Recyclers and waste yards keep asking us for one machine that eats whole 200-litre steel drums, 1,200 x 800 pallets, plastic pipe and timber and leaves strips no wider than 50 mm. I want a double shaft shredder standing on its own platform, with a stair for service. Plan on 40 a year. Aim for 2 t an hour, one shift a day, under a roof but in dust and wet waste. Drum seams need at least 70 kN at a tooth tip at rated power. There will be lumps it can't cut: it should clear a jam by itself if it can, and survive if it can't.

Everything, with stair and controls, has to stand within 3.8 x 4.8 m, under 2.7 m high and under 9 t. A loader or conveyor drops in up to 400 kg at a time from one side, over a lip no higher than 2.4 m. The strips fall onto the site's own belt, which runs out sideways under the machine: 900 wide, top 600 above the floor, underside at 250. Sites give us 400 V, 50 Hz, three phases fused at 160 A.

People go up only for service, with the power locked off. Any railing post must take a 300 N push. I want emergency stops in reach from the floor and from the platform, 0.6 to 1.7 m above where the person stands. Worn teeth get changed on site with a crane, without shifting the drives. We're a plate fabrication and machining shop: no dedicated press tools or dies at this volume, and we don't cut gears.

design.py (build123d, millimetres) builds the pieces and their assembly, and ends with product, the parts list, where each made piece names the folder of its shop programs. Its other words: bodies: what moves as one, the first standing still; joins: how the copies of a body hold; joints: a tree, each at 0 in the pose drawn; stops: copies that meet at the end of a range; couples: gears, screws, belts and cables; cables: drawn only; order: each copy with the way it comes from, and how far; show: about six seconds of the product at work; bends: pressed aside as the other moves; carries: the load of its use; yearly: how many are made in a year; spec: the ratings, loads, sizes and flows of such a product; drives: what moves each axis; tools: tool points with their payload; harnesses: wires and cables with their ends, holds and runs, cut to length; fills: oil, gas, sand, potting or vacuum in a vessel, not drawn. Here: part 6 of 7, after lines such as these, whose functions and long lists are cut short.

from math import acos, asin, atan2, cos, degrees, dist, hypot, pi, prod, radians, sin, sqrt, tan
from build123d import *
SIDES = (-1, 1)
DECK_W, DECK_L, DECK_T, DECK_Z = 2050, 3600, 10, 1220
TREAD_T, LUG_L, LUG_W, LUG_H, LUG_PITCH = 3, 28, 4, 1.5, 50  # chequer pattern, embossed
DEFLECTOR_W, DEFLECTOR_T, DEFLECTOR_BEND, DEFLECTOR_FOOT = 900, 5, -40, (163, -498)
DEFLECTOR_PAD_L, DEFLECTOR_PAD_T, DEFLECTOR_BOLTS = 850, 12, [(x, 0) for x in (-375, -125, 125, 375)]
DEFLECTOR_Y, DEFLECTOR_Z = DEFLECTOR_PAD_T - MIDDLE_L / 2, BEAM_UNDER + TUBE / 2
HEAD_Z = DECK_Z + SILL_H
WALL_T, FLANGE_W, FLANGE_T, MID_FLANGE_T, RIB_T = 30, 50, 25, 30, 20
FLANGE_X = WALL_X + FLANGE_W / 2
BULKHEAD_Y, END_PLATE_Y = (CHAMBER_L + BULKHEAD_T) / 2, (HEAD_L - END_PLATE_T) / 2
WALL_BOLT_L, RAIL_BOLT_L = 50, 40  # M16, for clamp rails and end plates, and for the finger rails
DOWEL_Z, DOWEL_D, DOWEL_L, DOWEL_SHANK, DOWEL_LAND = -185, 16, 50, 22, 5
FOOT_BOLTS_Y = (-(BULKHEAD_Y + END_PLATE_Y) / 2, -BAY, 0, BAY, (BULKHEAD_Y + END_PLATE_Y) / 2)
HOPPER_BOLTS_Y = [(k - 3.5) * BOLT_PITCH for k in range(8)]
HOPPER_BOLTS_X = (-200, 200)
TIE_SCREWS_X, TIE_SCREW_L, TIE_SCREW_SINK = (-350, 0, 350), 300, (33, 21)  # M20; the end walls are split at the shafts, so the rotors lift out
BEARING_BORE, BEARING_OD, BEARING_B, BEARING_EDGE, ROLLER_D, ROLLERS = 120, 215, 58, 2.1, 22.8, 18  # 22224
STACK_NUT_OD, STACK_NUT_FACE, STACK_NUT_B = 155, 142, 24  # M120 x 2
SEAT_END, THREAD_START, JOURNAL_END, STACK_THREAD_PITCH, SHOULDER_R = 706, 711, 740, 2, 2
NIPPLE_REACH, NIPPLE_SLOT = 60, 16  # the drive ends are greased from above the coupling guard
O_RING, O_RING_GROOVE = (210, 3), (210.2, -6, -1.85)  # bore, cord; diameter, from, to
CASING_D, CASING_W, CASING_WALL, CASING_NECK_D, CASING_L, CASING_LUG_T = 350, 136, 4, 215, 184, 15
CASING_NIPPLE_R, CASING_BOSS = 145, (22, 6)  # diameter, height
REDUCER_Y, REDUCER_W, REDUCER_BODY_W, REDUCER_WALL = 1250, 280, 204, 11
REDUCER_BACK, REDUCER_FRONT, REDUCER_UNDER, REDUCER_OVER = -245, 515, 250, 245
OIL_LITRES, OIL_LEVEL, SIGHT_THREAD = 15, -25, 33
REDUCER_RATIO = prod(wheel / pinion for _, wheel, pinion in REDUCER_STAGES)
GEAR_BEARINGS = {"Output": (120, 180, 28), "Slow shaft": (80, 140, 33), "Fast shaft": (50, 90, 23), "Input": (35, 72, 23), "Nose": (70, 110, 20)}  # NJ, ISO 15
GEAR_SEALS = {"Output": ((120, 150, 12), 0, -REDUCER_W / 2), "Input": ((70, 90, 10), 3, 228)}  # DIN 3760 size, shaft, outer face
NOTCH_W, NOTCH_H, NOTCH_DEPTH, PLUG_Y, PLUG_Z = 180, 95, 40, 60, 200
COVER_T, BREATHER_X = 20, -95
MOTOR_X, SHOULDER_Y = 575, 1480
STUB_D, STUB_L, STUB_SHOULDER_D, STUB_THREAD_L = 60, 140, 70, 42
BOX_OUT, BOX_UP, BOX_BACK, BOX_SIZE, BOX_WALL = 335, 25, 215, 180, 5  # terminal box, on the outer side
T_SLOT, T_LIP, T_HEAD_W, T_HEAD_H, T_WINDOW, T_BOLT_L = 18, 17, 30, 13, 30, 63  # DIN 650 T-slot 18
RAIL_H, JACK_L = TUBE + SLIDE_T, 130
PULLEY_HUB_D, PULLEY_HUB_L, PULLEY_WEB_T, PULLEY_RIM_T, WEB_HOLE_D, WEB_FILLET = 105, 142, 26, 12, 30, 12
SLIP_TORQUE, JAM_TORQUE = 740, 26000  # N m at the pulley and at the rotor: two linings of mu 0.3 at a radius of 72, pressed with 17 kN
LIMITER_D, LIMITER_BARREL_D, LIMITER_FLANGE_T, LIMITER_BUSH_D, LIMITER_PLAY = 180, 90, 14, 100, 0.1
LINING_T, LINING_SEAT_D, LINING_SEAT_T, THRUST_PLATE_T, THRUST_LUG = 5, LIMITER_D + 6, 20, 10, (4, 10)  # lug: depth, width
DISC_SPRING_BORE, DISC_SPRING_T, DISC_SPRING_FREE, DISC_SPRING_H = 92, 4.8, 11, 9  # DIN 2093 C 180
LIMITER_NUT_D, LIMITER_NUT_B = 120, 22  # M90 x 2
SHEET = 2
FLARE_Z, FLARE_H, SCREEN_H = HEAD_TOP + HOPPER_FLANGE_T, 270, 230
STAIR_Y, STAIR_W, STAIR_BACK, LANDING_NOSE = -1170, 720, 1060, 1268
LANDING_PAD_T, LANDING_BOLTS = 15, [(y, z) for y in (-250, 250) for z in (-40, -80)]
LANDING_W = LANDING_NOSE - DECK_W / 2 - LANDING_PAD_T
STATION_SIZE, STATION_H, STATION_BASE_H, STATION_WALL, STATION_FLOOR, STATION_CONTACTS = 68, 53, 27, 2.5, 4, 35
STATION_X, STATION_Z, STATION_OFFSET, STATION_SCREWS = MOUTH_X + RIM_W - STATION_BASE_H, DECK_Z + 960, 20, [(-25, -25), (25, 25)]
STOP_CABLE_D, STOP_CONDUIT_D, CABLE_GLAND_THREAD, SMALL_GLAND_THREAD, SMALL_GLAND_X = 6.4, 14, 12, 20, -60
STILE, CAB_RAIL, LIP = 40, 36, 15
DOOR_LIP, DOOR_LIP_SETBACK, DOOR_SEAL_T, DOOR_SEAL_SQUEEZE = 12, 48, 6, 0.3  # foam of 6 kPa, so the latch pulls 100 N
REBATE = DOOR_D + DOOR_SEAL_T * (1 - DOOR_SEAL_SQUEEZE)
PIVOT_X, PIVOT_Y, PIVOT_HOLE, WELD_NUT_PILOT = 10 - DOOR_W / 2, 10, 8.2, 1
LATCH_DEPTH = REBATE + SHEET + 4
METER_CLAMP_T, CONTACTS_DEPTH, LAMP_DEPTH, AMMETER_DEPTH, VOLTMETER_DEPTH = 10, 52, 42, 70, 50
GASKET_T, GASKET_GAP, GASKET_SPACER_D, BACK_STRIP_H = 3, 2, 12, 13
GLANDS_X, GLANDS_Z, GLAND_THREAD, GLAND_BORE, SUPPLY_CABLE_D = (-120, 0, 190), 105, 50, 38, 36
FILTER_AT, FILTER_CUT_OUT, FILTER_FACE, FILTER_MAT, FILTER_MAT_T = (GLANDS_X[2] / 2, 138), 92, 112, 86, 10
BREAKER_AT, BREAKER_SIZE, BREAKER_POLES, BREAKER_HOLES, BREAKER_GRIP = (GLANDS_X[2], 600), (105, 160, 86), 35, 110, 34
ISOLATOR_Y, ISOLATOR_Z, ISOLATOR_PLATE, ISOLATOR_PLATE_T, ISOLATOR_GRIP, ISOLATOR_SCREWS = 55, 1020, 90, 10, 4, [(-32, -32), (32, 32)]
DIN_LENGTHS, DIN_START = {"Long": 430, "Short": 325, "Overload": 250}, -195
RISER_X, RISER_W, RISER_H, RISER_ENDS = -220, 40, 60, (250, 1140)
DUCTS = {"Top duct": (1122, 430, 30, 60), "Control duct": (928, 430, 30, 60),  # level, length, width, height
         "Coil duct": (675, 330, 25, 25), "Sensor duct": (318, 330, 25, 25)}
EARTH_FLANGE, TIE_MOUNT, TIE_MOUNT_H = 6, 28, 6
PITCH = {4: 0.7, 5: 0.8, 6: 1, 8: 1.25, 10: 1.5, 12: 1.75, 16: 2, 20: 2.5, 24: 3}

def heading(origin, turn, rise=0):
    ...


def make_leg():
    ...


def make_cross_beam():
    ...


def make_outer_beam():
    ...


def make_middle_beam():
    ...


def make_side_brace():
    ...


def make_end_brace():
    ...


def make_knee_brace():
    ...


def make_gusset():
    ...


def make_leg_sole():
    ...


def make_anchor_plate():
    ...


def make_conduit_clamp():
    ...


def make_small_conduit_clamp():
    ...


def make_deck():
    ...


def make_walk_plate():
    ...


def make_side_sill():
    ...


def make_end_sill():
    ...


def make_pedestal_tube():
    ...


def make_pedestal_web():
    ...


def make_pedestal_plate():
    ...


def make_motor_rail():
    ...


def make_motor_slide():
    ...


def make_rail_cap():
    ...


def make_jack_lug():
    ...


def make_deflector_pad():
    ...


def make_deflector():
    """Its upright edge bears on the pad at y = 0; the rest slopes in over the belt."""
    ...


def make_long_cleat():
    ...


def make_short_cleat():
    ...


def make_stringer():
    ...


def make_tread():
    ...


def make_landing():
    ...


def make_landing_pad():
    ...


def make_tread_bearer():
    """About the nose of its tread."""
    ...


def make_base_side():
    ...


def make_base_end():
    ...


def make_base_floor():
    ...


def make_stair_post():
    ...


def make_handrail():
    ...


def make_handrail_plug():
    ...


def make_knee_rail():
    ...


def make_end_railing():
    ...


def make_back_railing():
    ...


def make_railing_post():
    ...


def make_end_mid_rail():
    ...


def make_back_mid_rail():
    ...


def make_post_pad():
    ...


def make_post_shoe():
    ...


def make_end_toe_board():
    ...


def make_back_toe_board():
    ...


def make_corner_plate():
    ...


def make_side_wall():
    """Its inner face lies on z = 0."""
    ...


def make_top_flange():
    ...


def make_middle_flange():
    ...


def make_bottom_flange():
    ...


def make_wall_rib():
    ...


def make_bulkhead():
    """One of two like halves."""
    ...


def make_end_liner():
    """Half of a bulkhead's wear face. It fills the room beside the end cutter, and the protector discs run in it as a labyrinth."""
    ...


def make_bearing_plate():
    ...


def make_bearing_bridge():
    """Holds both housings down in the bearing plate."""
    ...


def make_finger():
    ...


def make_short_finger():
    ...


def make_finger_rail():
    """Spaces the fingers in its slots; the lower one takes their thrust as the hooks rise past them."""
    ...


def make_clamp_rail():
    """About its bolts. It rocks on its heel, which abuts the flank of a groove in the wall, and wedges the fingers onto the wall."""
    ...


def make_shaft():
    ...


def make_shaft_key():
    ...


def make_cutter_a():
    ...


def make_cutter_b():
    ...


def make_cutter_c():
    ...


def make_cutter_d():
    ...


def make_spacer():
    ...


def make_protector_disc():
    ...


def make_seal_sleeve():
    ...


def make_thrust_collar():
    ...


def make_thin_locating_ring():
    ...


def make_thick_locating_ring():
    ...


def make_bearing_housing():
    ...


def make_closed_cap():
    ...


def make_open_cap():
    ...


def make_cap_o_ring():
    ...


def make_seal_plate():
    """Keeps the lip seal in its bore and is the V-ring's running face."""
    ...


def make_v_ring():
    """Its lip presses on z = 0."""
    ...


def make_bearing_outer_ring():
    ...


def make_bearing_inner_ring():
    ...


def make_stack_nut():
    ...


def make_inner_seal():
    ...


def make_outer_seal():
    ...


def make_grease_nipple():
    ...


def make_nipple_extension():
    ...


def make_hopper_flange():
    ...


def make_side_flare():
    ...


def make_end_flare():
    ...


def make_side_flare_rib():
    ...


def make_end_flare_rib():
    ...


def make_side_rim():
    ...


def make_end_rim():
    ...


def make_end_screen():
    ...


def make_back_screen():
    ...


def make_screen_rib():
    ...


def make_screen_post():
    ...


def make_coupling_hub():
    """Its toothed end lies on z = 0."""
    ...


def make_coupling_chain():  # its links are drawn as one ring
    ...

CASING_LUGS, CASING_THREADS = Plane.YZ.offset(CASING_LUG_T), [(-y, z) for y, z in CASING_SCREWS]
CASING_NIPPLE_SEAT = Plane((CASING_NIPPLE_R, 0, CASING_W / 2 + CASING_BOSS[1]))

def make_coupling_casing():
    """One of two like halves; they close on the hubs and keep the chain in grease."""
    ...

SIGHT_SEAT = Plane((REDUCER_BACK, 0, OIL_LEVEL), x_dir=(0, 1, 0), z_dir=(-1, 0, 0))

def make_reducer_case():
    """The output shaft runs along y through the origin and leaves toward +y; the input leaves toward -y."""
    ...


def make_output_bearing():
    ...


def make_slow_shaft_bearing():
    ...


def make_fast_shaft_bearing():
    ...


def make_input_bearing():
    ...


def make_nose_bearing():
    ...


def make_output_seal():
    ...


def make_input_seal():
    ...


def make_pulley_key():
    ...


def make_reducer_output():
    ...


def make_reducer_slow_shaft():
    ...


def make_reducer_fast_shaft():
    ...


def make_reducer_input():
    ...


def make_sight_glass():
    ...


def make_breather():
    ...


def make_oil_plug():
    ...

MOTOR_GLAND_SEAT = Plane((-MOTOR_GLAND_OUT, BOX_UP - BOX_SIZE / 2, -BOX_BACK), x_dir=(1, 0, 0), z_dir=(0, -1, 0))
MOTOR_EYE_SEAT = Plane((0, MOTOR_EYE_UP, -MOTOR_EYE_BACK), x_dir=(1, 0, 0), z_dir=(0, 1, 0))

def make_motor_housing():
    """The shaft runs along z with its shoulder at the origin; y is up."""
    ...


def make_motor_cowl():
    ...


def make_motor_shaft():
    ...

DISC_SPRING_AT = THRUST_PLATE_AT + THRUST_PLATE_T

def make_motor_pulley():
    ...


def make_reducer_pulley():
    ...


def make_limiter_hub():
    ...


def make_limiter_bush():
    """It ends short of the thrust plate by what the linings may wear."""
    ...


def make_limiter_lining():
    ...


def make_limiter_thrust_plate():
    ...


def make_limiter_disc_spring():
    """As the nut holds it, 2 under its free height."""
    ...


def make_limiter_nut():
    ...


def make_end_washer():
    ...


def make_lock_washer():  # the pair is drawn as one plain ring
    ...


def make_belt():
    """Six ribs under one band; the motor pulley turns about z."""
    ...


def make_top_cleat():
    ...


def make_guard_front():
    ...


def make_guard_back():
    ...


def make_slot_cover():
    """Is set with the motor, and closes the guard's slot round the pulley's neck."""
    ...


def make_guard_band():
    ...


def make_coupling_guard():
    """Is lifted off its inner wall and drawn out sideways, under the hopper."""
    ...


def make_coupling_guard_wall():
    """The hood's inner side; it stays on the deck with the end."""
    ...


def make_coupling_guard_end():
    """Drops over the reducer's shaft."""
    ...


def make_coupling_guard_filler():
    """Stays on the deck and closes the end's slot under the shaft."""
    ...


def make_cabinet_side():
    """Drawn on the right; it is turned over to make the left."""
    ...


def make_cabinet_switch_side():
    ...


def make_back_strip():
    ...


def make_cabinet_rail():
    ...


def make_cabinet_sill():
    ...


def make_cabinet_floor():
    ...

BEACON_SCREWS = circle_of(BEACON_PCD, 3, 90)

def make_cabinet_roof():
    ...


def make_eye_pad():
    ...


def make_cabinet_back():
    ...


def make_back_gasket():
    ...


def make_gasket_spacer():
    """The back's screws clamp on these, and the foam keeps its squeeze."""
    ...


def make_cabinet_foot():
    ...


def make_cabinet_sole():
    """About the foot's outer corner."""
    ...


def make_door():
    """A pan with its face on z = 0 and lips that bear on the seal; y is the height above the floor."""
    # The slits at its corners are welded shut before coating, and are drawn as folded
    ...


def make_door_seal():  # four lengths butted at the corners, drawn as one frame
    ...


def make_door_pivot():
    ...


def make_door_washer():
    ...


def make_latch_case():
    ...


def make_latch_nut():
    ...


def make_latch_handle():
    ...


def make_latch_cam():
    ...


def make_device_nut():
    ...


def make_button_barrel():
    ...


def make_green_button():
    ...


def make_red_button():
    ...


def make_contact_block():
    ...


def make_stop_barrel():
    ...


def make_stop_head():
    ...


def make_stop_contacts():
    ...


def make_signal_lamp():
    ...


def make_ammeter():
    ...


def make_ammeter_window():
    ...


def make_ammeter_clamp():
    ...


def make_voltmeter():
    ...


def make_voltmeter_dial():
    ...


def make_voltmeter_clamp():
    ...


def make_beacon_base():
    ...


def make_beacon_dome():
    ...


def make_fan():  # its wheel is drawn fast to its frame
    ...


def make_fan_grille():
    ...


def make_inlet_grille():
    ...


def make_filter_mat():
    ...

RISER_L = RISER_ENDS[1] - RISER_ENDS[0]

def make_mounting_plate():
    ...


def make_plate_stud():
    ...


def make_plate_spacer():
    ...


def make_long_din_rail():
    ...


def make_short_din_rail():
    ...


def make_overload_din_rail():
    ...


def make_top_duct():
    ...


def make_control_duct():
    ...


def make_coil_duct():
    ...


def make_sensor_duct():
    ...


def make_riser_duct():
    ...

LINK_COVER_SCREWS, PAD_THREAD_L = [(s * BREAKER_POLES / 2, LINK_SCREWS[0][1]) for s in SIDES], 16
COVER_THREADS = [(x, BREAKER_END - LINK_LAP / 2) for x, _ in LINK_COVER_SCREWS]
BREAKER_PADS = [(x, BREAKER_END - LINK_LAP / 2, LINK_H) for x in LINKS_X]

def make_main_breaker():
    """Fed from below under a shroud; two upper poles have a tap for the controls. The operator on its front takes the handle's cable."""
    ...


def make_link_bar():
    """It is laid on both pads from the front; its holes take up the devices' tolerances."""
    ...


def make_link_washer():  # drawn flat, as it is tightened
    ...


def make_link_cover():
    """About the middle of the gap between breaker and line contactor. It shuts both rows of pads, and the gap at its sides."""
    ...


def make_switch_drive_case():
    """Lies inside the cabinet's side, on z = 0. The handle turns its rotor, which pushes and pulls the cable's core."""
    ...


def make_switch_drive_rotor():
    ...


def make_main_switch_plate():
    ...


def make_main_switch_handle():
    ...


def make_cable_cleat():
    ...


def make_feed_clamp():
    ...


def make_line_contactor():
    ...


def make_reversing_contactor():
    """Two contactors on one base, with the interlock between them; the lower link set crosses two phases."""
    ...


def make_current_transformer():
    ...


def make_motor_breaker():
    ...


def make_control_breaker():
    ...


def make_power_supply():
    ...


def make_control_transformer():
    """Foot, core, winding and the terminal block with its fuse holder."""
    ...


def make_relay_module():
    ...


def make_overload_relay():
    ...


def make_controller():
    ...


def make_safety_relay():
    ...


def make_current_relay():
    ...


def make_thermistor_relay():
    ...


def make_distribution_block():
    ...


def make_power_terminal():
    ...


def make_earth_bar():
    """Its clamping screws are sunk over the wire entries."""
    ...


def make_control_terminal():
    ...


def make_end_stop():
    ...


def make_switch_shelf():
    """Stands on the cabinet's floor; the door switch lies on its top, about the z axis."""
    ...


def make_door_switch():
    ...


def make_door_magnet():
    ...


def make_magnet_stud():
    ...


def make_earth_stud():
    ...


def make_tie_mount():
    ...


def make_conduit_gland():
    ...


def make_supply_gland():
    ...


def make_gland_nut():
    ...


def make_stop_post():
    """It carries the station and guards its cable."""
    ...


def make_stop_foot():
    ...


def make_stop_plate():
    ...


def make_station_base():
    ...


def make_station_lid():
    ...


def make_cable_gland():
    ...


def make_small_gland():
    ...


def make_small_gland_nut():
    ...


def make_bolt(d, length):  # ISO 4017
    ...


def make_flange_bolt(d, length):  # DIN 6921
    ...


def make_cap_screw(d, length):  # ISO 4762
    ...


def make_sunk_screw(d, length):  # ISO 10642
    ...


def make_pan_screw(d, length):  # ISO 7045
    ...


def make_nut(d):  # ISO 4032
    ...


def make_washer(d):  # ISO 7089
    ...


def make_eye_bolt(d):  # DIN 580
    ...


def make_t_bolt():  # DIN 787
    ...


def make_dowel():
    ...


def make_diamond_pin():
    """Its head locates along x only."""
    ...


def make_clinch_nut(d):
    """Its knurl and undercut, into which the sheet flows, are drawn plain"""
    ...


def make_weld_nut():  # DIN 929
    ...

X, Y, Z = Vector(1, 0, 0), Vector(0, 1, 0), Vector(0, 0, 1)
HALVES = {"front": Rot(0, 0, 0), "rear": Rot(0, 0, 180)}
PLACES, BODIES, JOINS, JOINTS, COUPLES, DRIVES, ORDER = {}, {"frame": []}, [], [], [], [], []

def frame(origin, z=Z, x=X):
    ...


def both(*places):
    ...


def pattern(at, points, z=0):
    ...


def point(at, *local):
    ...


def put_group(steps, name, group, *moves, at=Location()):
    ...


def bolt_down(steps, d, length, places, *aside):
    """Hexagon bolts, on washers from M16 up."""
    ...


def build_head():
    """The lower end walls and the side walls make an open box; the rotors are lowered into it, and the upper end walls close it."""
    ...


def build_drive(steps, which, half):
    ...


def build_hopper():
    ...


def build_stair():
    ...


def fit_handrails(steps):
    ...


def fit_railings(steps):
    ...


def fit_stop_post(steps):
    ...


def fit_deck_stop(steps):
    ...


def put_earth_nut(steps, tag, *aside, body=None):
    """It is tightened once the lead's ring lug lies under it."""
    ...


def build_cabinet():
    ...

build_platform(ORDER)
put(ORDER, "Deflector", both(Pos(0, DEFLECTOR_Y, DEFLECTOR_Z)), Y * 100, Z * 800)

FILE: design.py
bolt_down(ORDER, 10, 16, both(*[frame((x, DEFLECTOR_Y + DEFLECTOR_T, DEFLECTOR_Z), Y) for x, _ in DEFLECTOR_BOLTS]))
put_group(ORDER, "head", build_head(), Z * 400)
bolt_down(ORDER, 20, 60, both(*[Pos(FLANGE_X, y, HEAD_Z + FLANGE_T) for y in FOOT_BOLTS_Y]), X * 600)
for drive in HALVES.items():
    build_drive(ORDER, *drive)
put_group(ORDER, "hopper", build_hopper(), Z * 200)
bolt_down(ORDER, 12, 30, both(*[Pos(FLANGE_X, y, FLARE_Z) for y in HOPPER_BOLTS_Y], *[heading((x, END_PLATE_Y, FLARE_Z), 90) for x in HOPPER_BOLTS_X]), X * 250)
put_group(ORDER, "stair", build_stair(), X * 300)
bolt_down(ORDER, 10, 16, [frame((LANDING_NOSE - LANDING_W + TREAD_T, STAIR_Y + y, DECK_Z + z), X, Y) for y, z in LANDING_BOLTS])
fit_handrails(ORDER)
fit_railings(ORDER)
fit_stop_post(ORDER)
put_group(ORDER, "cabinet", build_cabinet(), -Y * 500)
for bonded in ("back", "frame"):  # joined by a lead once the cabinet stands
    put_earth_nut(ORDER, bonded)
fit_deck_stop(ORDER)


def placed(name, piece):
    return [at * piece for at in PLACES[name]]


if __name__ == "__main__":
    assembly = Compound(children=[
        *placed("Leg", make_leg()),  # Leg
        *placed("Cross beam", make_cross_beam()),  # Cross beam
        *placed("Leg sole", make_leg_sole()),  # Leg sole
        *placed("Outer beam", make_outer_beam()),  # Outer beam
        *placed("Anchor plate", make_anchor_plate()),  # Anchor plate
        *placed("Landing pad", make_landing_pad()),  # Landing pad
        *placed("Deflector pad", make_deflector_pad()),  # Deflector pad
        *placed("Deflector", make_deflector()),  # Deflector
        *placed("Middle beam", make_middle_beam()),  # Middle beam
        *placed("End brace", make_end_brace()),  # End brace
        *placed("Side brace", make_side_brace()),  # Side brace
        *placed("Knee brace", make_knee_brace()),  # Knee brace
        *placed("Gusset", make_gusset()),  # Gusset
        *placed("Conduit clamp", make_conduit_clamp()),  # Conduit clamp
        *placed("Small conduit clamp", make_small_conduit_clamp()),  # Small conduit clamp
        *placed("Deck", make_deck()),  # Deck
        *placed("Walk plate", make_walk_plate()),  # Walk plate
        *placed("Side sill", make_side_sill()),  # Side sill
        *placed("End sill", make_end_sill()),  # End sill
        *placed("Pedestal tube", make_pedestal_tube()),  # Pedestal tube
        *placed("Pedestal web", make_pedestal_web()),  # Pedestal web
        *placed("Pedestal plate", make_pedestal_plate()),  # Pedestal plate
        *placed("Motor rail", make_motor_rail()),  # Motor rail
        *placed("Motor slide", make_motor_slide()),  # Motor slide
        *placed("Rail cap", make_rail_cap()),  # Rail cap
        *placed("Jack lug", make_jack_lug()),  # Jack lug
        *placed("Long cleat", make_long_cleat()),  # Long cleat
        *placed("Short cleat", make_short_cleat()),  # Short cleat
        *placed("Shaft", make_shaft()),  # Shaft
        *placed("Protector disc", make_protector_disc()),  # Protector disc
        *placed("Cutter C", make_cutter_c()),  # Cutter C
        *placed("Spacer", make_spacer()),  # Spacer
        *placed("Cutter B", make_cutter_b()),  # Cutter B
        *placed("Cutter A", make_cutter_a()),  # Cutter A
        *placed("Cutter D", make_cutter_d()),  # Cutter D
        *placed("Seal sleeve", make_seal_sleeve()),  # Seal sleeve
        *placed("Bulkhead", make_bulkhead()),  # Bulkhead
        *placed("End liner", make_end_liner()),  # End liner
        *placed("Sunk screw M12x40", make_sunk_screw(12, 40)),  # Sunk screw M12x40
        *placed("Bearing plate", make_bearing_plate()),  # Bearing plate
        *placed("Bearing bridge", make_bearing_bridge()),  # Bearing bridge
        *placed("Cap screw M20x300", make_cap_screw(20, TIE_SCREW_L)),  # Cap screw M20x300
        *placed("Bearing housing", make_bearing_housing()),  # Bearing housing
        *placed("Inner seal", make_inner_seal()),  # Inner seal
        *placed("V-ring", make_v_ring()),  # V-ring
        *placed("Seal plate", make_seal_plate()),  # Seal plate
        *placed("Cap screw M6x16", make_cap_screw(6, 16)),  # Cap screw M6x16
        *placed("Cap O-ring", make_cap_o_ring()),  # Cap O-ring
        *placed("Nipple extension", make_nipple_extension()),  # Nipple extension
        *placed("Grease nipple", make_grease_nipple()),  # Grease nipple
        *placed("Cap screw M16x50", make_cap_screw(16, 50)),  # Cap screw M16x50
        *placed("Bearing outer ring", make_bearing_outer_ring()),  # Bearing outer ring
        *placed("Bearing inner ring", make_bearing_inner_ring()),  # Bearing inner ring
        *placed("Thrust collar", make_thrust_collar()),  # Thrust collar
        *placed("Thin locating ring", make_thin_locating_ring()),  # Thin locating ring
        *placed("Thick locating ring", make_thick_locating_ring()),  # Thick locating ring
        *placed("Stack nut", make_stack_nut()),  # Stack nut
        *placed("Open cap", make_open_cap()),  # Open cap
        *placed("Outer seal", make_outer_seal()),  # Outer seal
        *placed("Cap screw M10x30", make_cap_screw(10, 30)),  # Cap screw M10x30
        *placed("Closed cap", make_closed_cap()),  # Closed cap
        *placed("Side wall", make_side_wall()),  # Side wall
        *placed("Bottom flange", make_bottom_flange()),  # Bottom flange
        *placed("Middle flange", make_middle_flange()),  # Middle flange
        *placed("Top flange", make_top_flange()),  # Top flange
        *placed("Wall rib", make_wall_rib()),  # Wall rib
        *placed("Finger", make_finger()),  # Finger
        *placed("Short finger", make_short_finger()),  # Short finger
        *placed("Finger rail", make_finger_rail()),  # Finger rail
        *placed("Clamp rail", make_clamp_rail()),  # Clamp rail
        *placed("Washer M16", make_washer(16)),  # Washer M16
        *placed("Wall bolt", make_flange_bolt(16, WALL_BOLT_L)),  # Wall bolt
        *placed("Rail bolt", make_flange_bolt(16, RAIL_BOLT_L)),  # Rail bolt
        *placed("Dowel", make_dowel()),  # Dowel
        *placed("Diamond pin", make_diamond_pin()),  # Diamond pin
        *placed("Shaft key", make_shaft_key()),  # Shaft key
        *placed("Coupling hub", make_coupling_hub()),  # Coupling hub
        *placed("Washer M20", make_washer(20)),  # Washer M20
        *placed("Bolt M20x60", make_bolt(20, 60)),  # Bolt M20x60
        *placed("Reducer case", make_reducer_case()),  # Reducer case
        *placed("Reducer output", make_reducer_output()),  # Reducer output
        *placed("Reducer slow shaft", make_reducer_slow_shaft()),  # Reducer slow shaft
        *placed("Reducer fast shaft", make_reducer_fast_shaft()),  # Reducer fast shaft
        *placed("Reducer input", make_reducer_input()),  # Reducer input
        *placed("Output bearing", make_output_bearing()),  # Output bearing
        *placed("Slow shaft bearing", make_slow_shaft_bearing()),  # Slow shaft bearing
        *placed("Fast shaft bearing", make_fast_shaft_bearing()),  # Fast shaft bearing
        *placed("Input bearing", make_input_bearing()),  # Input bearing
        *placed("Nose bearing", make_nose_bearing()),  # Nose bearing
        *placed("Output seal", make_output_seal()),  # Output seal
        *placed("Input seal", make_input_seal()),  # Input seal
        *placed("Sight glass", make_sight_glass()),  # Sight glass
        *placed("Pulley key", make_pulley_key()),  # Pulley key
        *placed("Breather", make_breather()),  # Breather
        *placed("Oil plug", make_oil_plug()),  # Oil plug
        *placed("Coupling chain", make_coupling_chain()),  # Coupling chain
        *placed("Coupling casing", make_coupling_casing()),  # Coupling casing
        *placed("T-bolt", make_t_bolt()),  # T-bolt
        *placed("Motor housing", make_motor_housing()),  # Motor housing
        *placed("Motor cowl", make_motor_cowl()),  # Motor cowl
        *placed("Motor shaft", make_motor_shaft()),  # Motor shaft
        *placed("Motor eye bolt", make_eye_bolt(20)),  # Motor eye bolt
        *placed("Conduit gland", make_conduit_gland()),  # Conduit gland
        *placed("Nut M16", make_nut(16)),  # Nut M16
        *placed("Bolt M16x130", make_bolt(16, JACK_L)),  # Bolt M16x130
        *placed("Guard back", make_guard_back()),  # Guard back
        *placed("Bolt M8x10", make_bolt(8, 10)),  # Bolt M8x10
        *placed("Motor pulley", make_motor_pulley()),  # Motor pulley
        *placed("End washer", make_end_washer()),  # End washer
        *placed("Lock washer", make_lock_washer()),  # Lock washer
        *placed("Limiter hub", make_limiter_hub()),  # Limiter hub
        *placed("Limiter bush", make_limiter_bush()),  # Limiter bush
        *placed("Limiter lining", make_limiter_lining()),  # Limiter lining
        *placed("Limiter thrust plate", make_limiter_thrust_plate()),  # Limiter thrust plate
        *placed("Limiter disc spring", make_limiter_disc_spring()),  # Limiter disc spring
        *placed("Limiter nut", make_limiter_nut()),  # Limiter nut
        *placed("Bolt M20x50", make_bolt(20, 50)),  # Bolt M20x50
        *placed("Reducer pulley", make_reducer_pulley()),  # Reducer pulley
        *placed("Belt", make_belt()),  # Belt
        *placed("Guard band", make_guard_band()),  # Guard band
        *placed("Top cleat", make_top_cleat()),  # Top cleat
        *placed("Guard front", make_guard_front()),  # Guard front
        *placed("Coupling guard", make_coupling_guard()),  # Coupling guard
        *placed("Coupling guard wall", make_coupling_guard_wall()),  # Coupling guard wall
        *placed("Coupling guard end", make_coupling_guard_end()),  # Coupling guard end
        *placed("Coupling guard filler", make_coupling_guard_filler()),  # Coupling guard filler
        *placed("Slot cover", make_slot_cover()),  # Slot cover
        *placed("Hopper flange", make_hopper_flange()),  # Hopper flange
        *placed("Side flare", make_side_flare()),  # Side flare
        *placed("End flare", make_end_flare()),  # End flare
        *placed("Side flare rib", make_side_flare_rib()),  # Side flare rib
        *placed("Side rim", make_side_rim()),  # Side rim
        *placed("End flare rib", make_end_flare_rib()),  # End flare rib
        *placed("End rim", make_end_rim()),  # End rim
        *placed("End screen", make_end_screen()),  # End screen
        *placed("Screen rib", make_screen_rib()),  # Screen rib
        *placed("Screen post", make_screen_post()),  # Screen post
        *placed("Back screen", make_back_screen()),  # Back screen
        *placed("Bolt M12x30", make_bolt(12, 30)),  # Bolt M12x30
        *placed("Base side", make_base_side()),  # Base side
        *placed("Base end", make_base_end()),  # Base end
        *placed("Base floor", make_base_floor()),  # Base floor
        *placed("Stair post", make_stair_post()),  # Stair post
        *placed("Landing", make_landing()),  # Landing
        *placed("Stringer", make_stringer()),  # Stringer
        *placed("Tread", make_tread()),  # Tread
        *placed("Tread bearer", make_tread_bearer()),  # Tread bearer
        *placed("Bolt M10x16", make_bolt(10, 16)),  # Bolt M10x16
        *placed("Handrail", make_handrail()),  # Handrail
        *placed("Knee rail", make_knee_rail()),  # Knee rail
        *placed("Handrail plug", make_handrail_plug()),  # Handrail plug
        *placed("Post pad", make_post_pad()),  # Post pad
        *placed("Post shoe", make_post_shoe()),  # Post shoe
        *placed("Corner plate", make_corner_plate()),  # Corner plate
        *placed("End toe board", make_end_toe_board()),  # End toe board
        *placed("Back toe board", make_back_toe_board()),  # Back toe board
        *placed("Bolt M8x20", make_bolt(8, 20)),  # Bolt M8x20
        *placed("End railing", make_end_railing()),  # End railing
        *placed("Railing post", make_railing_post()),  # Railing post
        *placed("End mid rail", make_end_mid_rail()),  # End mid rail
        *placed("Back railing", make_back_railing()),  # Back railing
        *placed("Back mid rail", make_back_mid_rail()),  # Back mid rail
        *placed("Cabinet floor", make_cabinet_floor()),  # Cabinet floor
        *placed("Cabinet foot", make_cabinet_foot()),  # Cabinet foot
        *placed("Cabinet sole", make_cabinet_sole()),  # Cabinet sole
        *placed("Cabinet side", make_cabinet_side()),  # Cabinet side
        *placed("Cabinet switch side", make_cabinet_switch_side()),  # Cabinet switch side
        *placed("Cabinet rail", make_cabinet_rail()),  # Cabinet rail
        *placed("Cabinet sill", make_cabinet_sill()),  # Cabinet sill
        *placed("Eye pad", make_eye_pad()),  # Eye pad
        *placed("Cabinet roof", make_cabinet_roof()),  # Cabinet roof
        *placed("Back strip", make_back_strip()),  # Back strip
        *placed("Clinch nut", make_clinch_nut(6)),  # Clinch nut
        *placed("Plate nut", make_clinch_nut(5)),  # Plate nut
        *placed("Door seal", make_door_seal()),  # Door seal
        *placed("Door", make_door()),  # Door
        *placed("Button barrel", make_button_barrel()),  # Button barrel
        *placed("Green button", make_green_button()),  # Green button
        *placed("Device nut", make_device_nut()),  # Device nut
        *placed("Latch nut", make_latch_nut()),  # Latch nut
        *placed("Contact block", make_contact_block()),  # Contact block
        *placed("Red button", make_red_button()),  # Red button
        *placed("Stop barrel", make_stop_barrel()),  # Stop barrel
        *placed("Stop head", make_stop_head()),  # Stop head

        *placed("Stop contacts", make_stop_contacts()),  # Stop contacts
        *placed("Signal lamp", make_signal_lamp()),  # Signal lamp
        *placed("Latch case", make_latch_case()),  # Latch case
        *placed("Latch handle", make_latch_handle()),  # Latch handle
        *placed("Ammeter", make_ammeter()),  # Ammeter
        *placed("Ammeter window", make_ammeter_window()),  # Ammeter window
        *placed("Ammeter clamp", make_ammeter_clamp()),  # Ammeter clamp
        *placed("Voltmeter", make_voltmeter()),  # Voltmeter
        *placed("Voltmeter dial", make_voltmeter_dial()),  # Voltmeter dial
        *placed("Voltmeter clamp", make_voltmeter_clamp()),  # Voltmeter clamp
        *placed("Door washer", make_door_washer()),  # Door washer
        *placed("Door pivot", make_door_pivot()),  # Door pivot
        *placed("Latch cam", make_latch_cam()),  # Latch cam
        *placed("Pan screw M5x8", make_pan_screw(5, 8)),  # Pan screw M5x8
        *placed("Pan screw M5x25", make_pan_screw(5, 25)),  # Pan screw M5x25
        *placed("Beacon base", make_beacon_base()),  # Beacon base
        *placed("Beacon dome", make_beacon_dome()),  # Beacon dome
        *placed("Pan screw M4x10", make_pan_screw(4, 10)),  # Pan screw M4x10
        *placed("Fan grille", make_fan_grille()),  # Fan grille
        *placed("Pan screw M4x35", make_pan_screw(4, 35)),  # Pan screw M4x35
        *placed("Fan", make_fan()),  # Fan
        *placed("Nut M4", make_nut(4)),  # Nut M4
        *placed("Nut M6", make_nut(6)),  # Nut M6
        *placed("Cabinet eye bolt", make_eye_bolt(8)),  # Cabinet eye bolt
        *placed("Nut M8", make_nut(8)),  # Nut M8
        *placed("Cabinet back", make_cabinet_back()),  # Cabinet back
        *placed("Back gasket", make_back_gasket()),  # Back gasket
        *placed("Gasket spacer", make_gasket_spacer()),  # Gasket spacer
        *placed("Supply gland", make_supply_gland()),  # Supply gland
        *placed("Gland nut", make_gland_nut()),  # Gland nut
        *placed("Plate stud", make_plate_stud()),  # Plate stud
        *placed("Inlet grille", make_inlet_grille()),  # Inlet grille
        *placed("Filter mat", make_filter_mat()),  # Filter mat
        *placed("Plate spacer", make_plate_spacer()),  # Plate spacer
        *placed("Mounting plate", make_mounting_plate()),  # Mounting plate
        *placed("Long DIN rail", make_long_din_rail()),  # Long DIN rail
        *placed("Short DIN rail", make_short_din_rail()),  # Short DIN rail
        *placed("Overload DIN rail", make_overload_din_rail()),  # Overload DIN rail
        *placed("Top duct", make_top_duct()),  # Top duct
        *placed("Control duct", make_control_duct()),  # Control duct
        *placed("Coil duct", make_coil_duct()),  # Coil duct
        *placed("Sensor duct", make_sensor_duct()),  # Sensor duct
        *placed("Riser duct", make_riser_duct()),  # Riser duct
        *placed("Main breaker", make_main_breaker()),  # Main breaker
        *placed("Link bar", make_link_bar()),  # Link bar
        *placed("Link washer", make_link_washer()),  # Link washer
        *placed("Link cover", make_link_cover()),  # Link cover
        *placed("Switch drive case", make_switch_drive_case()),  # Switch drive case
        *placed("Switch drive rotor", make_switch_drive_rotor()),  # Switch drive rotor
        *placed("Cap screw M8x20", make_cap_screw(8, 20)),  # Cap screw M8x20
        *placed("Pan screw M6x16", make_pan_screw(6, 16)),  # Pan screw M6x16
        *placed("Main switch plate", make_main_switch_plate()),  # Main switch plate
        *placed("Main switch handle", make_main_switch_handle()),  # Main switch handle
        *placed("Pan screw M5x40", make_pan_screw(5, 40)),  # Pan screw M5x40
        *placed("Motor breaker", make_motor_breaker()),  # Motor breaker
        *placed("Control breaker", make_control_breaker()),  # Control breaker
        *placed("Power supply", make_power_supply()),  # Power supply
        *placed("Control transformer", make_control_transformer()),  # Control transformer
        *placed("Relay module", make_relay_module()),  # Relay module
        *placed("Reversing contactor", make_reversing_contactor()),  # Reversing contactor
        *placed("Line contactor", make_line_contactor()),  # Line contactor
        *placed("Distribution block", make_distribution_block()),  # Distribution block
        *placed("End stop", make_end_stop()),  # End stop
        *placed("Feed clamp", make_feed_clamp()),  # Feed clamp
        *placed("Cable cleat", make_cable_cleat()),  # Cable cleat
        *placed("Switch shelf", make_switch_shelf()),  # Switch shelf
        *placed("Door switch", make_door_switch()),  # Door switch
        *placed("Door magnet", make_door_magnet()),  # Door magnet
        *placed("Magnet stud", make_magnet_stud()),  # Magnet stud
        *placed("Weld nut", make_weld_nut()),  # Weld nut
        *placed("Earth stud", make_earth_stud()),  # Earth stud
        *placed("Tie mount", make_tie_mount()),  # Tie mount
        *placed("Pan screw M4x20", make_pan_screw(4, 20)),  # Pan screw M4x20
        *placed("Overload relay", make_overload_relay()),  # Overload relay
        *placed("Current transformer", make_current_transformer()),  # Current transformer
        *placed("Controller", make_controller()),  # Controller
        *placed("Safety relay", make_safety_relay()),  # Safety relay
        *placed("Current relay", make_current_relay()),  # Current relay
        *placed("Thermistor relay", make_thermistor_relay()),  # Thermistor relay
        *placed("Power terminal", make_power_terminal()),  # Power terminal
        *placed("Earth bar", make_earth_bar()),  # Earth bar
        *placed("Control terminal", make_control_terminal()),  # Control terminal
        *placed("Pan screw M6x12", make_pan_screw(6, 12)),  # Pan screw M6x12
        *placed("Stop post", make_stop_post()),  # Stop post
        *placed("Stop foot", make_stop_foot()),  # Stop foot
        *placed("Stop plate", make_stop_plate()),  # Stop plate
        *placed("Station base", make_station_base()),  # Station base
        *placed("Station lid", make_station_lid()),  # Station lid
        *placed("Station head", make_stop_head()),  # Station head
        *placed("Cable gland", make_cable_gland()),  # Cable gland
        *placed("Small gland", make_small_gland()),  # Small gland
        *placed("Small gland nut", make_small_gland_nut()),  # Small gland nut
    ])

# ---------------------------------------------------------------- product

S235, S355, DC01, C45 = "mild steel S235", "structural steel S355", "steel DC01", "steel C45"
BLUE, YELLOW, BEIGE, MOTOR_GREY = "#1f3596 paint", "#e8b814 paint", "#b5b2a2 paint", "#7f948f paint"
BLACK, GREY, ZINC = "black plastic", "light grey plastic", "zinc steel"
MOTOR = "three-phase motor IEC 225M B3, 30 kW, 400 V, 59 A, 980 rpm, IP55, with thermistors"
REDUCER = f"three-stage helical reducer, parallel shafts, {REDUCER_RATIO:.1f}:1, case-hardened gears, 35 kNm, foot mounted"
BEARING = "spherical roller bearing 22224, 120 x 215 x 58, 630 kN"
BUTTON = "industrial push button 22 mm, momentary, flush"
STOP = "emergency stop button 22 mm, 40 mm head, twist release"
STOP_STATION = "emergency stop station 68 x 68, rear entry, 40 mm head, twist release, 2 NC, 24 V 3 A, IP65"
LATCH_UNIT = "quarter-turn cabinet latch with key-locked lever handle, 90 degree stops and detent"
AMMETER, VOLTMETER = "digital panel ammeter 5 A input, 24 V 1 W", "moving-iron panel voltmeter 0 to 450 V"
FILTER = f"snap-in cabinet air filter for a cut-out of {FILTER_CUT_OUT}, with G3 mat, IP54"
BEACON = "sealed LED beacon 90 mm, red, 24 V 3 W"
BREAKER = "moulded-case breaker 3-pole 160 A 36 kA 400 V, main switch, with cable operator, control taps, shrouded cable clamps and bar terminals"
CABLE_DRIVE = "rotary drive with push-pull cable for a moulded-case breaker's operator"
HANDLE = "side rotary handle, red on yellow, for three padlocks, 90 degree stops and detent, IP65"


def made(material, finish, *names, **words):
    return {name: {"folder": name.lower().replace(" ", "_"), "material": material, "finish": finish, **words} for name in names}


def bought(what, material, finish, grams, *threads, **words):
    return {"bought": what, "material": material, "finish": finish, "grams": grams, **({"threads": list(threads)} if threads else {}), **words}


def thread(male, d, pitch, z0, z1, at=Location()):
    return {"male": male, "d": d, "pitch": pitch, "from": point(at, 0, 0, z0), "to": point(at, 0, 0, z1)}


def end_thread(shoulder):
    return thread(False, 20, PITCH[20], shoulder + STUB_L, shoulder + STUB_L - STUB_THREAD_L)


def pad_threads(pads):
    return [thread(False, 8, PITCH[8], 0, -PAD_THREAD_L, Pos(*at)) for at in pads]


STANDARDS = {"Bolt": "ISO4017", "Cap screw": "ISO4762", "Sunk screw": "ISO10642", "Pan screw": "ISO7045", "Nut": "ISO4032", "Washer": "ISO7089"}
BOLT_FINISHES = dict.fromkeys(("Bolt M12x30", "Bolt M20x60", "Washer M20"), BLUE) | dict.fromkeys(("Bolt M8x10", "Bolt M8x20"), "blackened steel")
PIECES = {
    **made(S235, BLUE, "Leg", "Cross beam", "Outer beam", "Landing pad", "Middle beam", "End brace", "Side brace", "Knee brace", "Gusset", "Leg sole",
           "Anchor plate", "Deck", "Side sill", "End sill", "Pedestal tube", "Pedestal web", "Pedestal plate", "Motor rail", "Motor slide", "Rail cap",
           "Jack lug", "Long cleat", "Short cleat", "Side wall", "Bottom flange", "Middle flange", "Top flange", "Wall rib", "Hopper flange", "Side flare",
           "End flare", "Side flare rib", "End flare rib", "Side rim", "End rim", "End screen", "Back screen", "Screen rib", "Screen post",
           "Stringer", "Base side", "Base end", "Base floor", "Stair post", "Tread bearer", "Stop plate", "Stop foot", "Deflector pad", "Deflector"),
    **made(S235, "#5d5f66 paint", "Walk plate", "Landing", "Tread"),
    **made(S355, YELLOW, "Handrail", "Knee rail", "Post pad", "Post shoe", "Corner plate", "End railing", "Back railing", "Railing post", "End mid rail",
           "Back mid rail"),
    **made(S235, YELLOW, "Top cleat", "End toe board", "Back toe board"),
    **made(DC01, YELLOW, "Guard back", "Guard band", "Guard front", "Slot cover", "Coupling guard", "Coupling guard wall", "Coupling guard end",
           "Coupling guard filler"),
    **made(DC01, BEIGE, "Cabinet floor", "Cabinet foot", "Cabinet side", "Cabinet switch side", "Cabinet rail", "Cabinet sill", "Cabinet roof", "Back strip",
           "Cabinet back", "Door", "Switch shelf"),
    **made(S235, BEIGE, "Eye pad", "Cabinet sole"),
    **made("foam", "black rubber", "Back gasket"),
    **made("galvanised steel DX51D", ZINC, "Mounting plate"),
    **made("copper", "tin", "Link bar"),
    **made(S355, BLUE, "Bulkhead", "Bearing plate", "Bearing bridge", "Finger rail", "Clamp rail", "Stop post"),
    **made("wear steel 450 HB", "steel", "End liner", "Finger", "Short finger"),
    **made("alloy steel 42CrMo4", "steel", "Shaft", threads=[thread(True, BEARING_BORE, STACK_THREAD_PITCH, s * JOURNAL_END, s * THREAD_START) for s in SIDES]),
    **made("alloy steel 42CrMo4", "steel", "Seal sleeve"),
    **made("tool steel D2", "steel", "Cutter A", "Cutter B", "Cutter C", "Cutter D"),
    **made(C45, "steel", "Spacer", "Protector disc", "Thrust collar"),
    **made(S355, "steel", "Thin locating ring", "Thick locating ring"),
    **made(C45, "blackened steel", "End washer"),
    **made("stainless steel 304", "stainless steel", "Seal plate"),
    **made("ductile iron", BLUE, "Bearing housing"),
    **made("cast iron", BLUE, "Open cap", "Closed cap"),
    **made("cast iron", "cast iron", "Motor pulley", "Reducer pulley"),
    **{name: {"bought": name.replace(kind, standard), "finish": BOLT_FINISHES.get(name, ZINC)}
       for kind, standard in STANDARDS.items() for name in PLACES if name.startswith(f"{kind} M")},
    **{name: bought(f"hex flange bolt M16 x {length}, class 8.8, zinc plated, DIN 6921", "bolt steel 23MnB4", BLUE, grams, thread(True, 16, PITCH[16], -4, -length))
       for name, length, grams in (("Wall bolt", WALL_BOLT_L, 127), ("Rail bolt", RAIL_BOLT_L, 113))},
    "Dowel": bought(f"hardened round locating dowel with pulling thread M8, {DOWEL_D} x {DOWEL_L}, shank p6, head g6", "bearing steel 100Cr6", "steel", 73),
    "Diamond pin": bought(f"hardened diamond locating pin with pulling thread M8, {DOWEL_D} x {DOWEL_L}, shank p6, head g6", "bearing steel 100Cr6", "steel", 63),
    "Clinch nut": {"bought": "CLINCH M6"},
    "Plate nut": {"bought": "CLINCH M5"},
    "Weld nut": bought("hexagon weld nut DIN 929 M6", S235, "steel", 3.2, thread(False, 6, PITCH[6], -WELD_NUT_PILOT, 5)),
    "Door washer": {"bought": "NYLON M8"},
    "Bearing outer ring": bought(BEARING, "bearing steel 100Cr6", "steel", 3480),
    "Bearing inner ring": bought(BEARING, "bearing steel 100Cr6", "steel", 5220),
    "Stack nut": bought("precision lock nut M120 x 2, 155 x 24, radial screws", C45, "blackened steel", 1340,
                        thread(False, BEARING_BORE, STACK_THREAD_PITCH, 0, STACK_NUT_B)),
    "Inner seal": bought("radial shaft seal DIN 3760 170 x 200 x 15, NBR", "rubber NBR", "black rubber", 135),
    "Outer seal": bought("radial shaft seal DIN 3760 115 x 140 x 12, NBR", "rubber NBR", "black rubber", 68),
    "V-ring": bought("V-ring axial shaft seal VA-170, NBR", "rubber NBR", "black rubber", 50),
    "Cap O-ring": {"bought": f"ORING {O_RING[0]}x{O_RING[1]}", "material": "rubber NBR"},
    "Lock washer": bought("wedge lock washer pair M20, DIN 25201, 21.4 x 30.7 x 3.4", C45, ZINC, 10),
    "Grease nipple": bought("straight cone-head grease nipple M10 x 1", C45, ZINC, 6.1, thread(True, 10, 1, 0, -5.5)),
    "Nipple extension": bought(f"grease nipple extension M10 x 1, {NIPPLE_REACH} long", C45, ZINC, 52, thread(True, 10, 1, 0, -7),
                               thread(False, 10, 1, NIPPLE_REACH, NIPPLE_REACH - 8)),
    "Shaft key": bought("parallel key DIN 6885 A 28 x 16 x 140, quenched and tempered", "alloy steel 42CrMo4", "steel", 470),
    "Coupling hub": bought("chain coupling hub 16018, 18 teeth, quenched and tempered, bore 110, two keyways, puller threads and oil port", C45,
                           "blackened steel", 31100),
    "Coupling chain": bought("duplex roller chain 160-2, 18 links with connecting link", C45, "blackened steel", 18300),
    "Coupling casing": bought("half grease casing for chain coupling 16018, with gasket and hub seals", "aluminium A380", "aluminium", 1950,
                              thread(False, 10, 1, 0, -CASING_BOSS[1] - CASING_WALL, CASING_NIPPLE_SEAT.location),
                              *[thread(False, 10, PITCH[10], 0, -CASING_LUG_T, at) for at in pattern(CASING_LUGS.location, CASING_THREADS)]),
    "Reducer case": bought(REDUCER, "cast iron", BLUE, 286000, thread(False, SIGHT_THREAD, 1.5, 0, -16, SIGHT_SEAT.location),
                           thread(False, 20, 1.5, 0, -20, Pos(BREATHER_X, 0, REDUCER_OVER + COVER_T)),
                           *[thread(False, 20, 1.5, 0, -12, frame((REDUCER_FRONT - NOTCH_DEPTH, PLUG_Y, s * PLUG_Z), X, Y)) for s in SIDES]),
    "Reducer output": bought(REDUCER, "case-hardening steel 16MnCr5", "steel", 117000),
    "Reducer slow shaft": bought(REDUCER, "case-hardening steel 16MnCr5", "steel", 45600),
    "Reducer fast shaft": bought(REDUCER, "case-hardening steel 16MnCr5", "steel", 15200),
    "Reducer input": bought(REDUCER, "case-hardening steel 16MnCr5", "steel", 10000, end_thread(SHOULDER_Y - REDUCER_Y)),
    **{f"{name} bearing": bought(REDUCER, "bearing steel 100Cr6", "steel", grams) for name, grams in zip(GEAR_BEARINGS, (1700, 1550, 450, 300, 500))},
    **{f"{name} seal": bought(REDUCER, "rubber NBR", "black rubber", grams) for name, grams in zip(GEAR_SEALS, (80, 30))},
    "Sight glass": bought("screw-in oil sight glass M33 x 1.5, with sealing ring", "PA6", "clear", 15, thread(True, SIGHT_THREAD, 1.5, 0, -12)),
    "Pulley key": bought("parallel key DIN 6885 A 18 x 11 x 125", C45, "steel", 190),
    "Breather": bought("breather filter M20 x 1.5", "PA6", BLACK, 40, thread(True, 20, 1.5, 0, -14)),
    "Oil plug": bought("screw plug DIN 910 M20 x 1.5 with sealing ring", C45, "blackened steel", 75, thread(True, 20, 1.5, 0, -10)),
    "Motor housing": bought(MOTOR, "cast iron", MOTOR_GREY, 221000, thread(False, 20, PITCH[20], 0, -36, MOTOR_EYE_SEAT.location),
                            thread(False, GLAND_THREAD, 1.5, 0, -BOX_WALL, MOTOR_GLAND_SEAT.location)),
    "Motor cowl": bought(MOTOR, DC01, MOTOR_GREY, 9750),
    "Motor shaft": bought(MOTOR, C45, "steel", 94000, end_thread(0)),
    "Motor eye bolt": bought("eye bolt DIN580 M20, 1200 kg, steel C15E, zinc-plated", C45, ZINC, 450, thread(True, 20, PITCH[20], 0, -30)),
    "T-bolt": bought(f"T-slot bolt DIN 787 M16 x {T_SLOT} x {T_BOLT_L}, 8.8", C45, "blackened steel", 155, thread(True, 16, PITCH[16], T_BOLT_L, T_BOLT_L - 45)),
    "Limiter hub": bought(f"long hub of friction torque limiter {LIMITER_D}, bore {STUB_D} with keyway, to 1100 Nm, set to {SLIP_TORQUE}", C45, "blackened steel", 6850,
                          thread(True, LIMITER_BARREL_D, 2, PULLEY_HUB_L, DISC_SPRING_AT)),
    "Limiter bush": bought(f"oiled sliding bush {LIMITER_BARREL_D} x {LIMITER_BUSH_D} for torque limiter {LIMITER_D}", "sintered bronze", "bronze", 280),
    "Limiter lining": bought(f"dry friction lining {LIMITER_D} x {LIMITER_BUSH_D} x {LINING_T}, resin-bonded", "phenolic laminate", "dark grey plastic", 150),
    "Limiter thrust plate": bought(f"thrust plate with two lugs for torque limiter {LIMITER_D}", C45, "blackened steel", 1590),
    "Limiter disc spring": bought(f"disc spring DIN 2093 C {LIMITER_D} x {DISC_SPRING_BORE} x {DISC_SPRING_T}, free height {DISC_SPRING_FREE}", "spring steel",
                                  "blackened steel", 705),
    "Limiter nut": bought(f"adjusting lock nut M{LIMITER_BARREL_D} x 2, {LIMITER_NUT_D} x {LIMITER_NUT_B}, radial screws", C45, "blackened steel", 780,
                          thread(False, LIMITER_BARREL_D, 2, 0, LIMITER_NUT_B)),
    "Belt": bought("banded wedge belt 6 x SPB 3250", "rubber", "black rubber", 4980, flexible=True),
    "Handrail plug": bought("ribbed end plug for round tube 25 x 3 to 5", "LDPE", BLACK, 3),
    "Conduit gland": bought("conduit gland M50 x 1.5, IP66", "PA6", BLACK, 70, thread(True, GLAND_THREAD, 1.5, 0, -14)),
    "Supply gland": bought("cable gland M50 x 1.5 with strain relief, for cable of 30 to 38, IP66", "PA6", BLACK, 75, thread(True, GLAND_THREAD, 1.5, 0, -14)),
    "Conduit clamp": bought("pipe clamp DIN 3015, 38 mm, with weld plate", S235, BLUE, 160),
    "Small conduit clamp": bought("pipe clamp DIN 3015, 14 mm, with weld plate", S235, BLUE, 80),
    "Gland nut": bought("gland lock nut M50 x 1.5", "PA6", BLACK, 9, thread(False, GLAND_THREAD, 1.5, -SHEET, -SHEET - 7)),
    "Station base": bought(STOP_STATION, "ABS", GREY, 55, thread(False, CABLE_GLAND_THREAD, 1.5, 0, STATION_FLOOR, Pos(0, -STATION_OFFSET))),
    "Station lid": bought(STOP_STATION, "ABS", "yellow plastic", 70),
    "Station head": bought(STOP_STATION, "PA6", "#e03028 plastic", 15),
    "Cable gland": bought("slim cable gland M12 x 1.5, 15 across flats, IP66", "PA6", BLACK, 4, thread(True, CABLE_GLAND_THREAD, 1.5, 0, -8)),
    "Small gland": bought("conduit gland M20 x 1.5, IP66", "PA6", BLACK, 8, thread(True, SMALL_GLAND_THREAD, 1.5, 0, -8)),
    "Small gland nut": bought("gland lock nut M20 x 1.5", "PA6", BLACK, 1.5, thread(False, SMALL_GLAND_THREAD, 1.5, -SHEET, -SHEET - 5)),
    "Cabinet eye bolt": bought("eye bolt DIN580 M8, 140 kg, steel C15E, zinc-plated", C45, ZINC, 47, thread(True, 8, PITCH[8], 0, -13)),
    "Door seal": bought(f"self-adhesive soft EPDM foam strip {LIP - SHEET} x {DOOR_SEAL_T}, 3.1 m", "foam", "black rubber", 30),
    "Door pivot": bought("hexagon shoulder screw 8 x 6, M6", C45, ZINC, 7, thread(True, 6, PITCH[6], -WELD_NUT_PILOT, -9)),
    "Latch case": bought(LATCH_UNIT, "zinc", "black paint", 110, thread(True, 22, 1.5, 0, 0.2 - REBATE - SHEET)),
    "Latch nut": bought("toothed steel latch nut M22 x 1.5, 27 across flats", S235, ZINC, 10, thread(False, 22, 1.5, -SHEET, -SHEET - 5)),
    "Latch handle": bought(LATCH_UNIT, "zinc", "black paint", 85, thread(False, 5, PITCH[5], 0.2 - LATCH_DEPTH, 12 - LATCH_DEPTH)),
    "Latch cam": bought("latch cam 48 long, square 8", DC01, ZINC, 32),
    "Button barrel": bought(BUTTON, "zinc", "chrome", 30, thread(True, 22, 1, 0, -18)),
    "Green button": bought(BUTTON, "PA6", "#14875a plastic", 3),
    "Red button": bought(BUTTON, "PA6", "#b01828 plastic", 3),
    "Contact block": bought("contact block 1 NO + 1 NC, 24 V 3 A, with holder", "PA6", BLACK, 25),
    "Stop barrel": bought(STOP, "zinc", "chrome", 35, thread(True, 22, 1, 0, -18)),
    "Stop head": bought(STOP, "PA6", "#e03028 plastic", 15),
    "Stop contacts": bought("contact block 2 NC, positive opening, 24 V 3 A, with holder", "PA6", BLACK, 25),
    "Device nut": bought("ring nut M22 x 1", "PA6", BLACK, 1.3, thread(False, 22, 1, -SHEET, -SHEET - 5)),
    "Signal lamp": bought("signal lamp 22 mm, LED, white, 24 V 0.5 W", "PC", "white plastic", 20, thread(True, 22, 1, 0, -LAMP_DEPTH)),
    "Ammeter": bought(AMMETER, "ABS", BLACK, 140),
    "Ammeter window": bought(AMMETER, "PC", "#55565c plastic", 5),
    "Ammeter clamp": bought("clamping frame for panel meter 80 x 42", "ABS", BLACK, 11),
    "Voltmeter": bought(VOLTMETER, "ABS", BLACK, 180),
    "Voltmeter dial": bought(VOLTMETER, "PC", "white plastic", 14),
    "Voltmeter clamp": bought("clamping frame for panel meter 76 x 76", "ABS", BLACK, 13),
    "Beacon base": bought(BEACON, "ABS", "#d9d6cc plastic", 220, *[thread(False, 4, PITCH[4], 0, 12, Pos(*at)) for at in BEACON_SCREWS]),
    "Beacon dome": bought(BEACON, "PC", "#c81818 plastic", 85),
    "Fan": bought("axial fan 80 x 25, 24 V 4 W", "PBT-GF30", BLACK, 90),
    "Fan grille": bought("wire finger guard for 80 mm fan", S235, "chrome", 30),
    "Inlet grille": bought(FILTER, "ABS", GREY, 60),
    "Filter mat": bought(FILTER, "felt", "white plastic", 3),
    "Plate stud": bought("weld stud M8 x 30, ISO 13918 PD, steel 4.8", S235, "steel", 13, thread(True, 8, PITCH[8], 30, 3)),
    "Gasket spacer": bought(f"spacer washer {GASKET_SPACER_D} x 6.4 x {GASKET_GAP}, steel", S235, ZINC, 1.3),
    "Plate spacer": bought("spacer sleeve 18 x 12 x 15, steel", S235, ZINC, 15),
    **{f"{kind} DIN rail": bought(f"DIN rail EN 60715 35 x 7.5, {length} long", DC01, ZINC, round(length / 3)) for kind, length in DIN_LENGTHS.items()},
    **{name: bought(f"slotted wiring duct {width} x {height} with lid, {length} long", "PVC", GREY, round(length * (width + height) / 370))
       for name, (_, length, width, height) in {**DUCTS, "Riser duct": (0, RISER_L, RISER_W, RISER_H)}.items()},
    "Earth stud": bought("earthing weld stud M8 x 20 with contact flange", S235, "copper", 17, thread(True, 8, PITCH[8], 20, EARTH_FLANGE)),
    "Magnet stud": bought("weld stud M6 x 12, ISO 13918 PT, steel 4.8", S235, "copper", 2.7, thread(True, 6, PITCH[6], 12, 1)),
    "Tie mount": bought("self-adhesive cable tie mount 28 x 28", "PA6", "white plastic", 2),
    "Cable cleat": bought("split cable cleat for three cores of 14", "PA6-GF30", BLACK, 150),
    "Feed clamp": bought("split cable clamp for three cores of 9", "PA6-GF30", BLACK, 75),
    "Door switch": bought("coded magnetic safety door switch, two contacts, 24 V 0.25 A, with lead", "PBT-GF30", "red plastic", 20),
    "Door magnet": bought("coded actuating magnet", "PBT-GF30", "red plastic", 20),
    "Distribution block": bought("rail distribution terminal block, 12 x 2.5 mm2, 24 A", "PA6", GREY, 50),
    "End stop": bought("end bracket for DIN rail 35", "PA6", GREY, 7),
    "Main breaker": bought(BREAKER, "PA6-GF30", GREY, 2050, *pad_threads(BREAKER_PADS),
                           *[thread(False, 4, PITCH[4], 0, -10, Pos(*at, BREAKER_SIZE[2])) for at in COVER_THREADS]),
    "Link washer": bought("conical spring washer DIN 6796 for M8, 8.4 x 18 x 2", "spring steel", ZINC, 3.1),
    "Link cover": bought("insulating terminal shroud for three bars, IP20", "PC V0", "clear", 35),
    "Switch drive case": bought(CABLE_DRIVE, "PA6-GF30", BLACK, 260, *[thread(False, 6, PITCH[6], 0, -12, Pos(*at)) for at in ISOLATOR_SCREWS]),
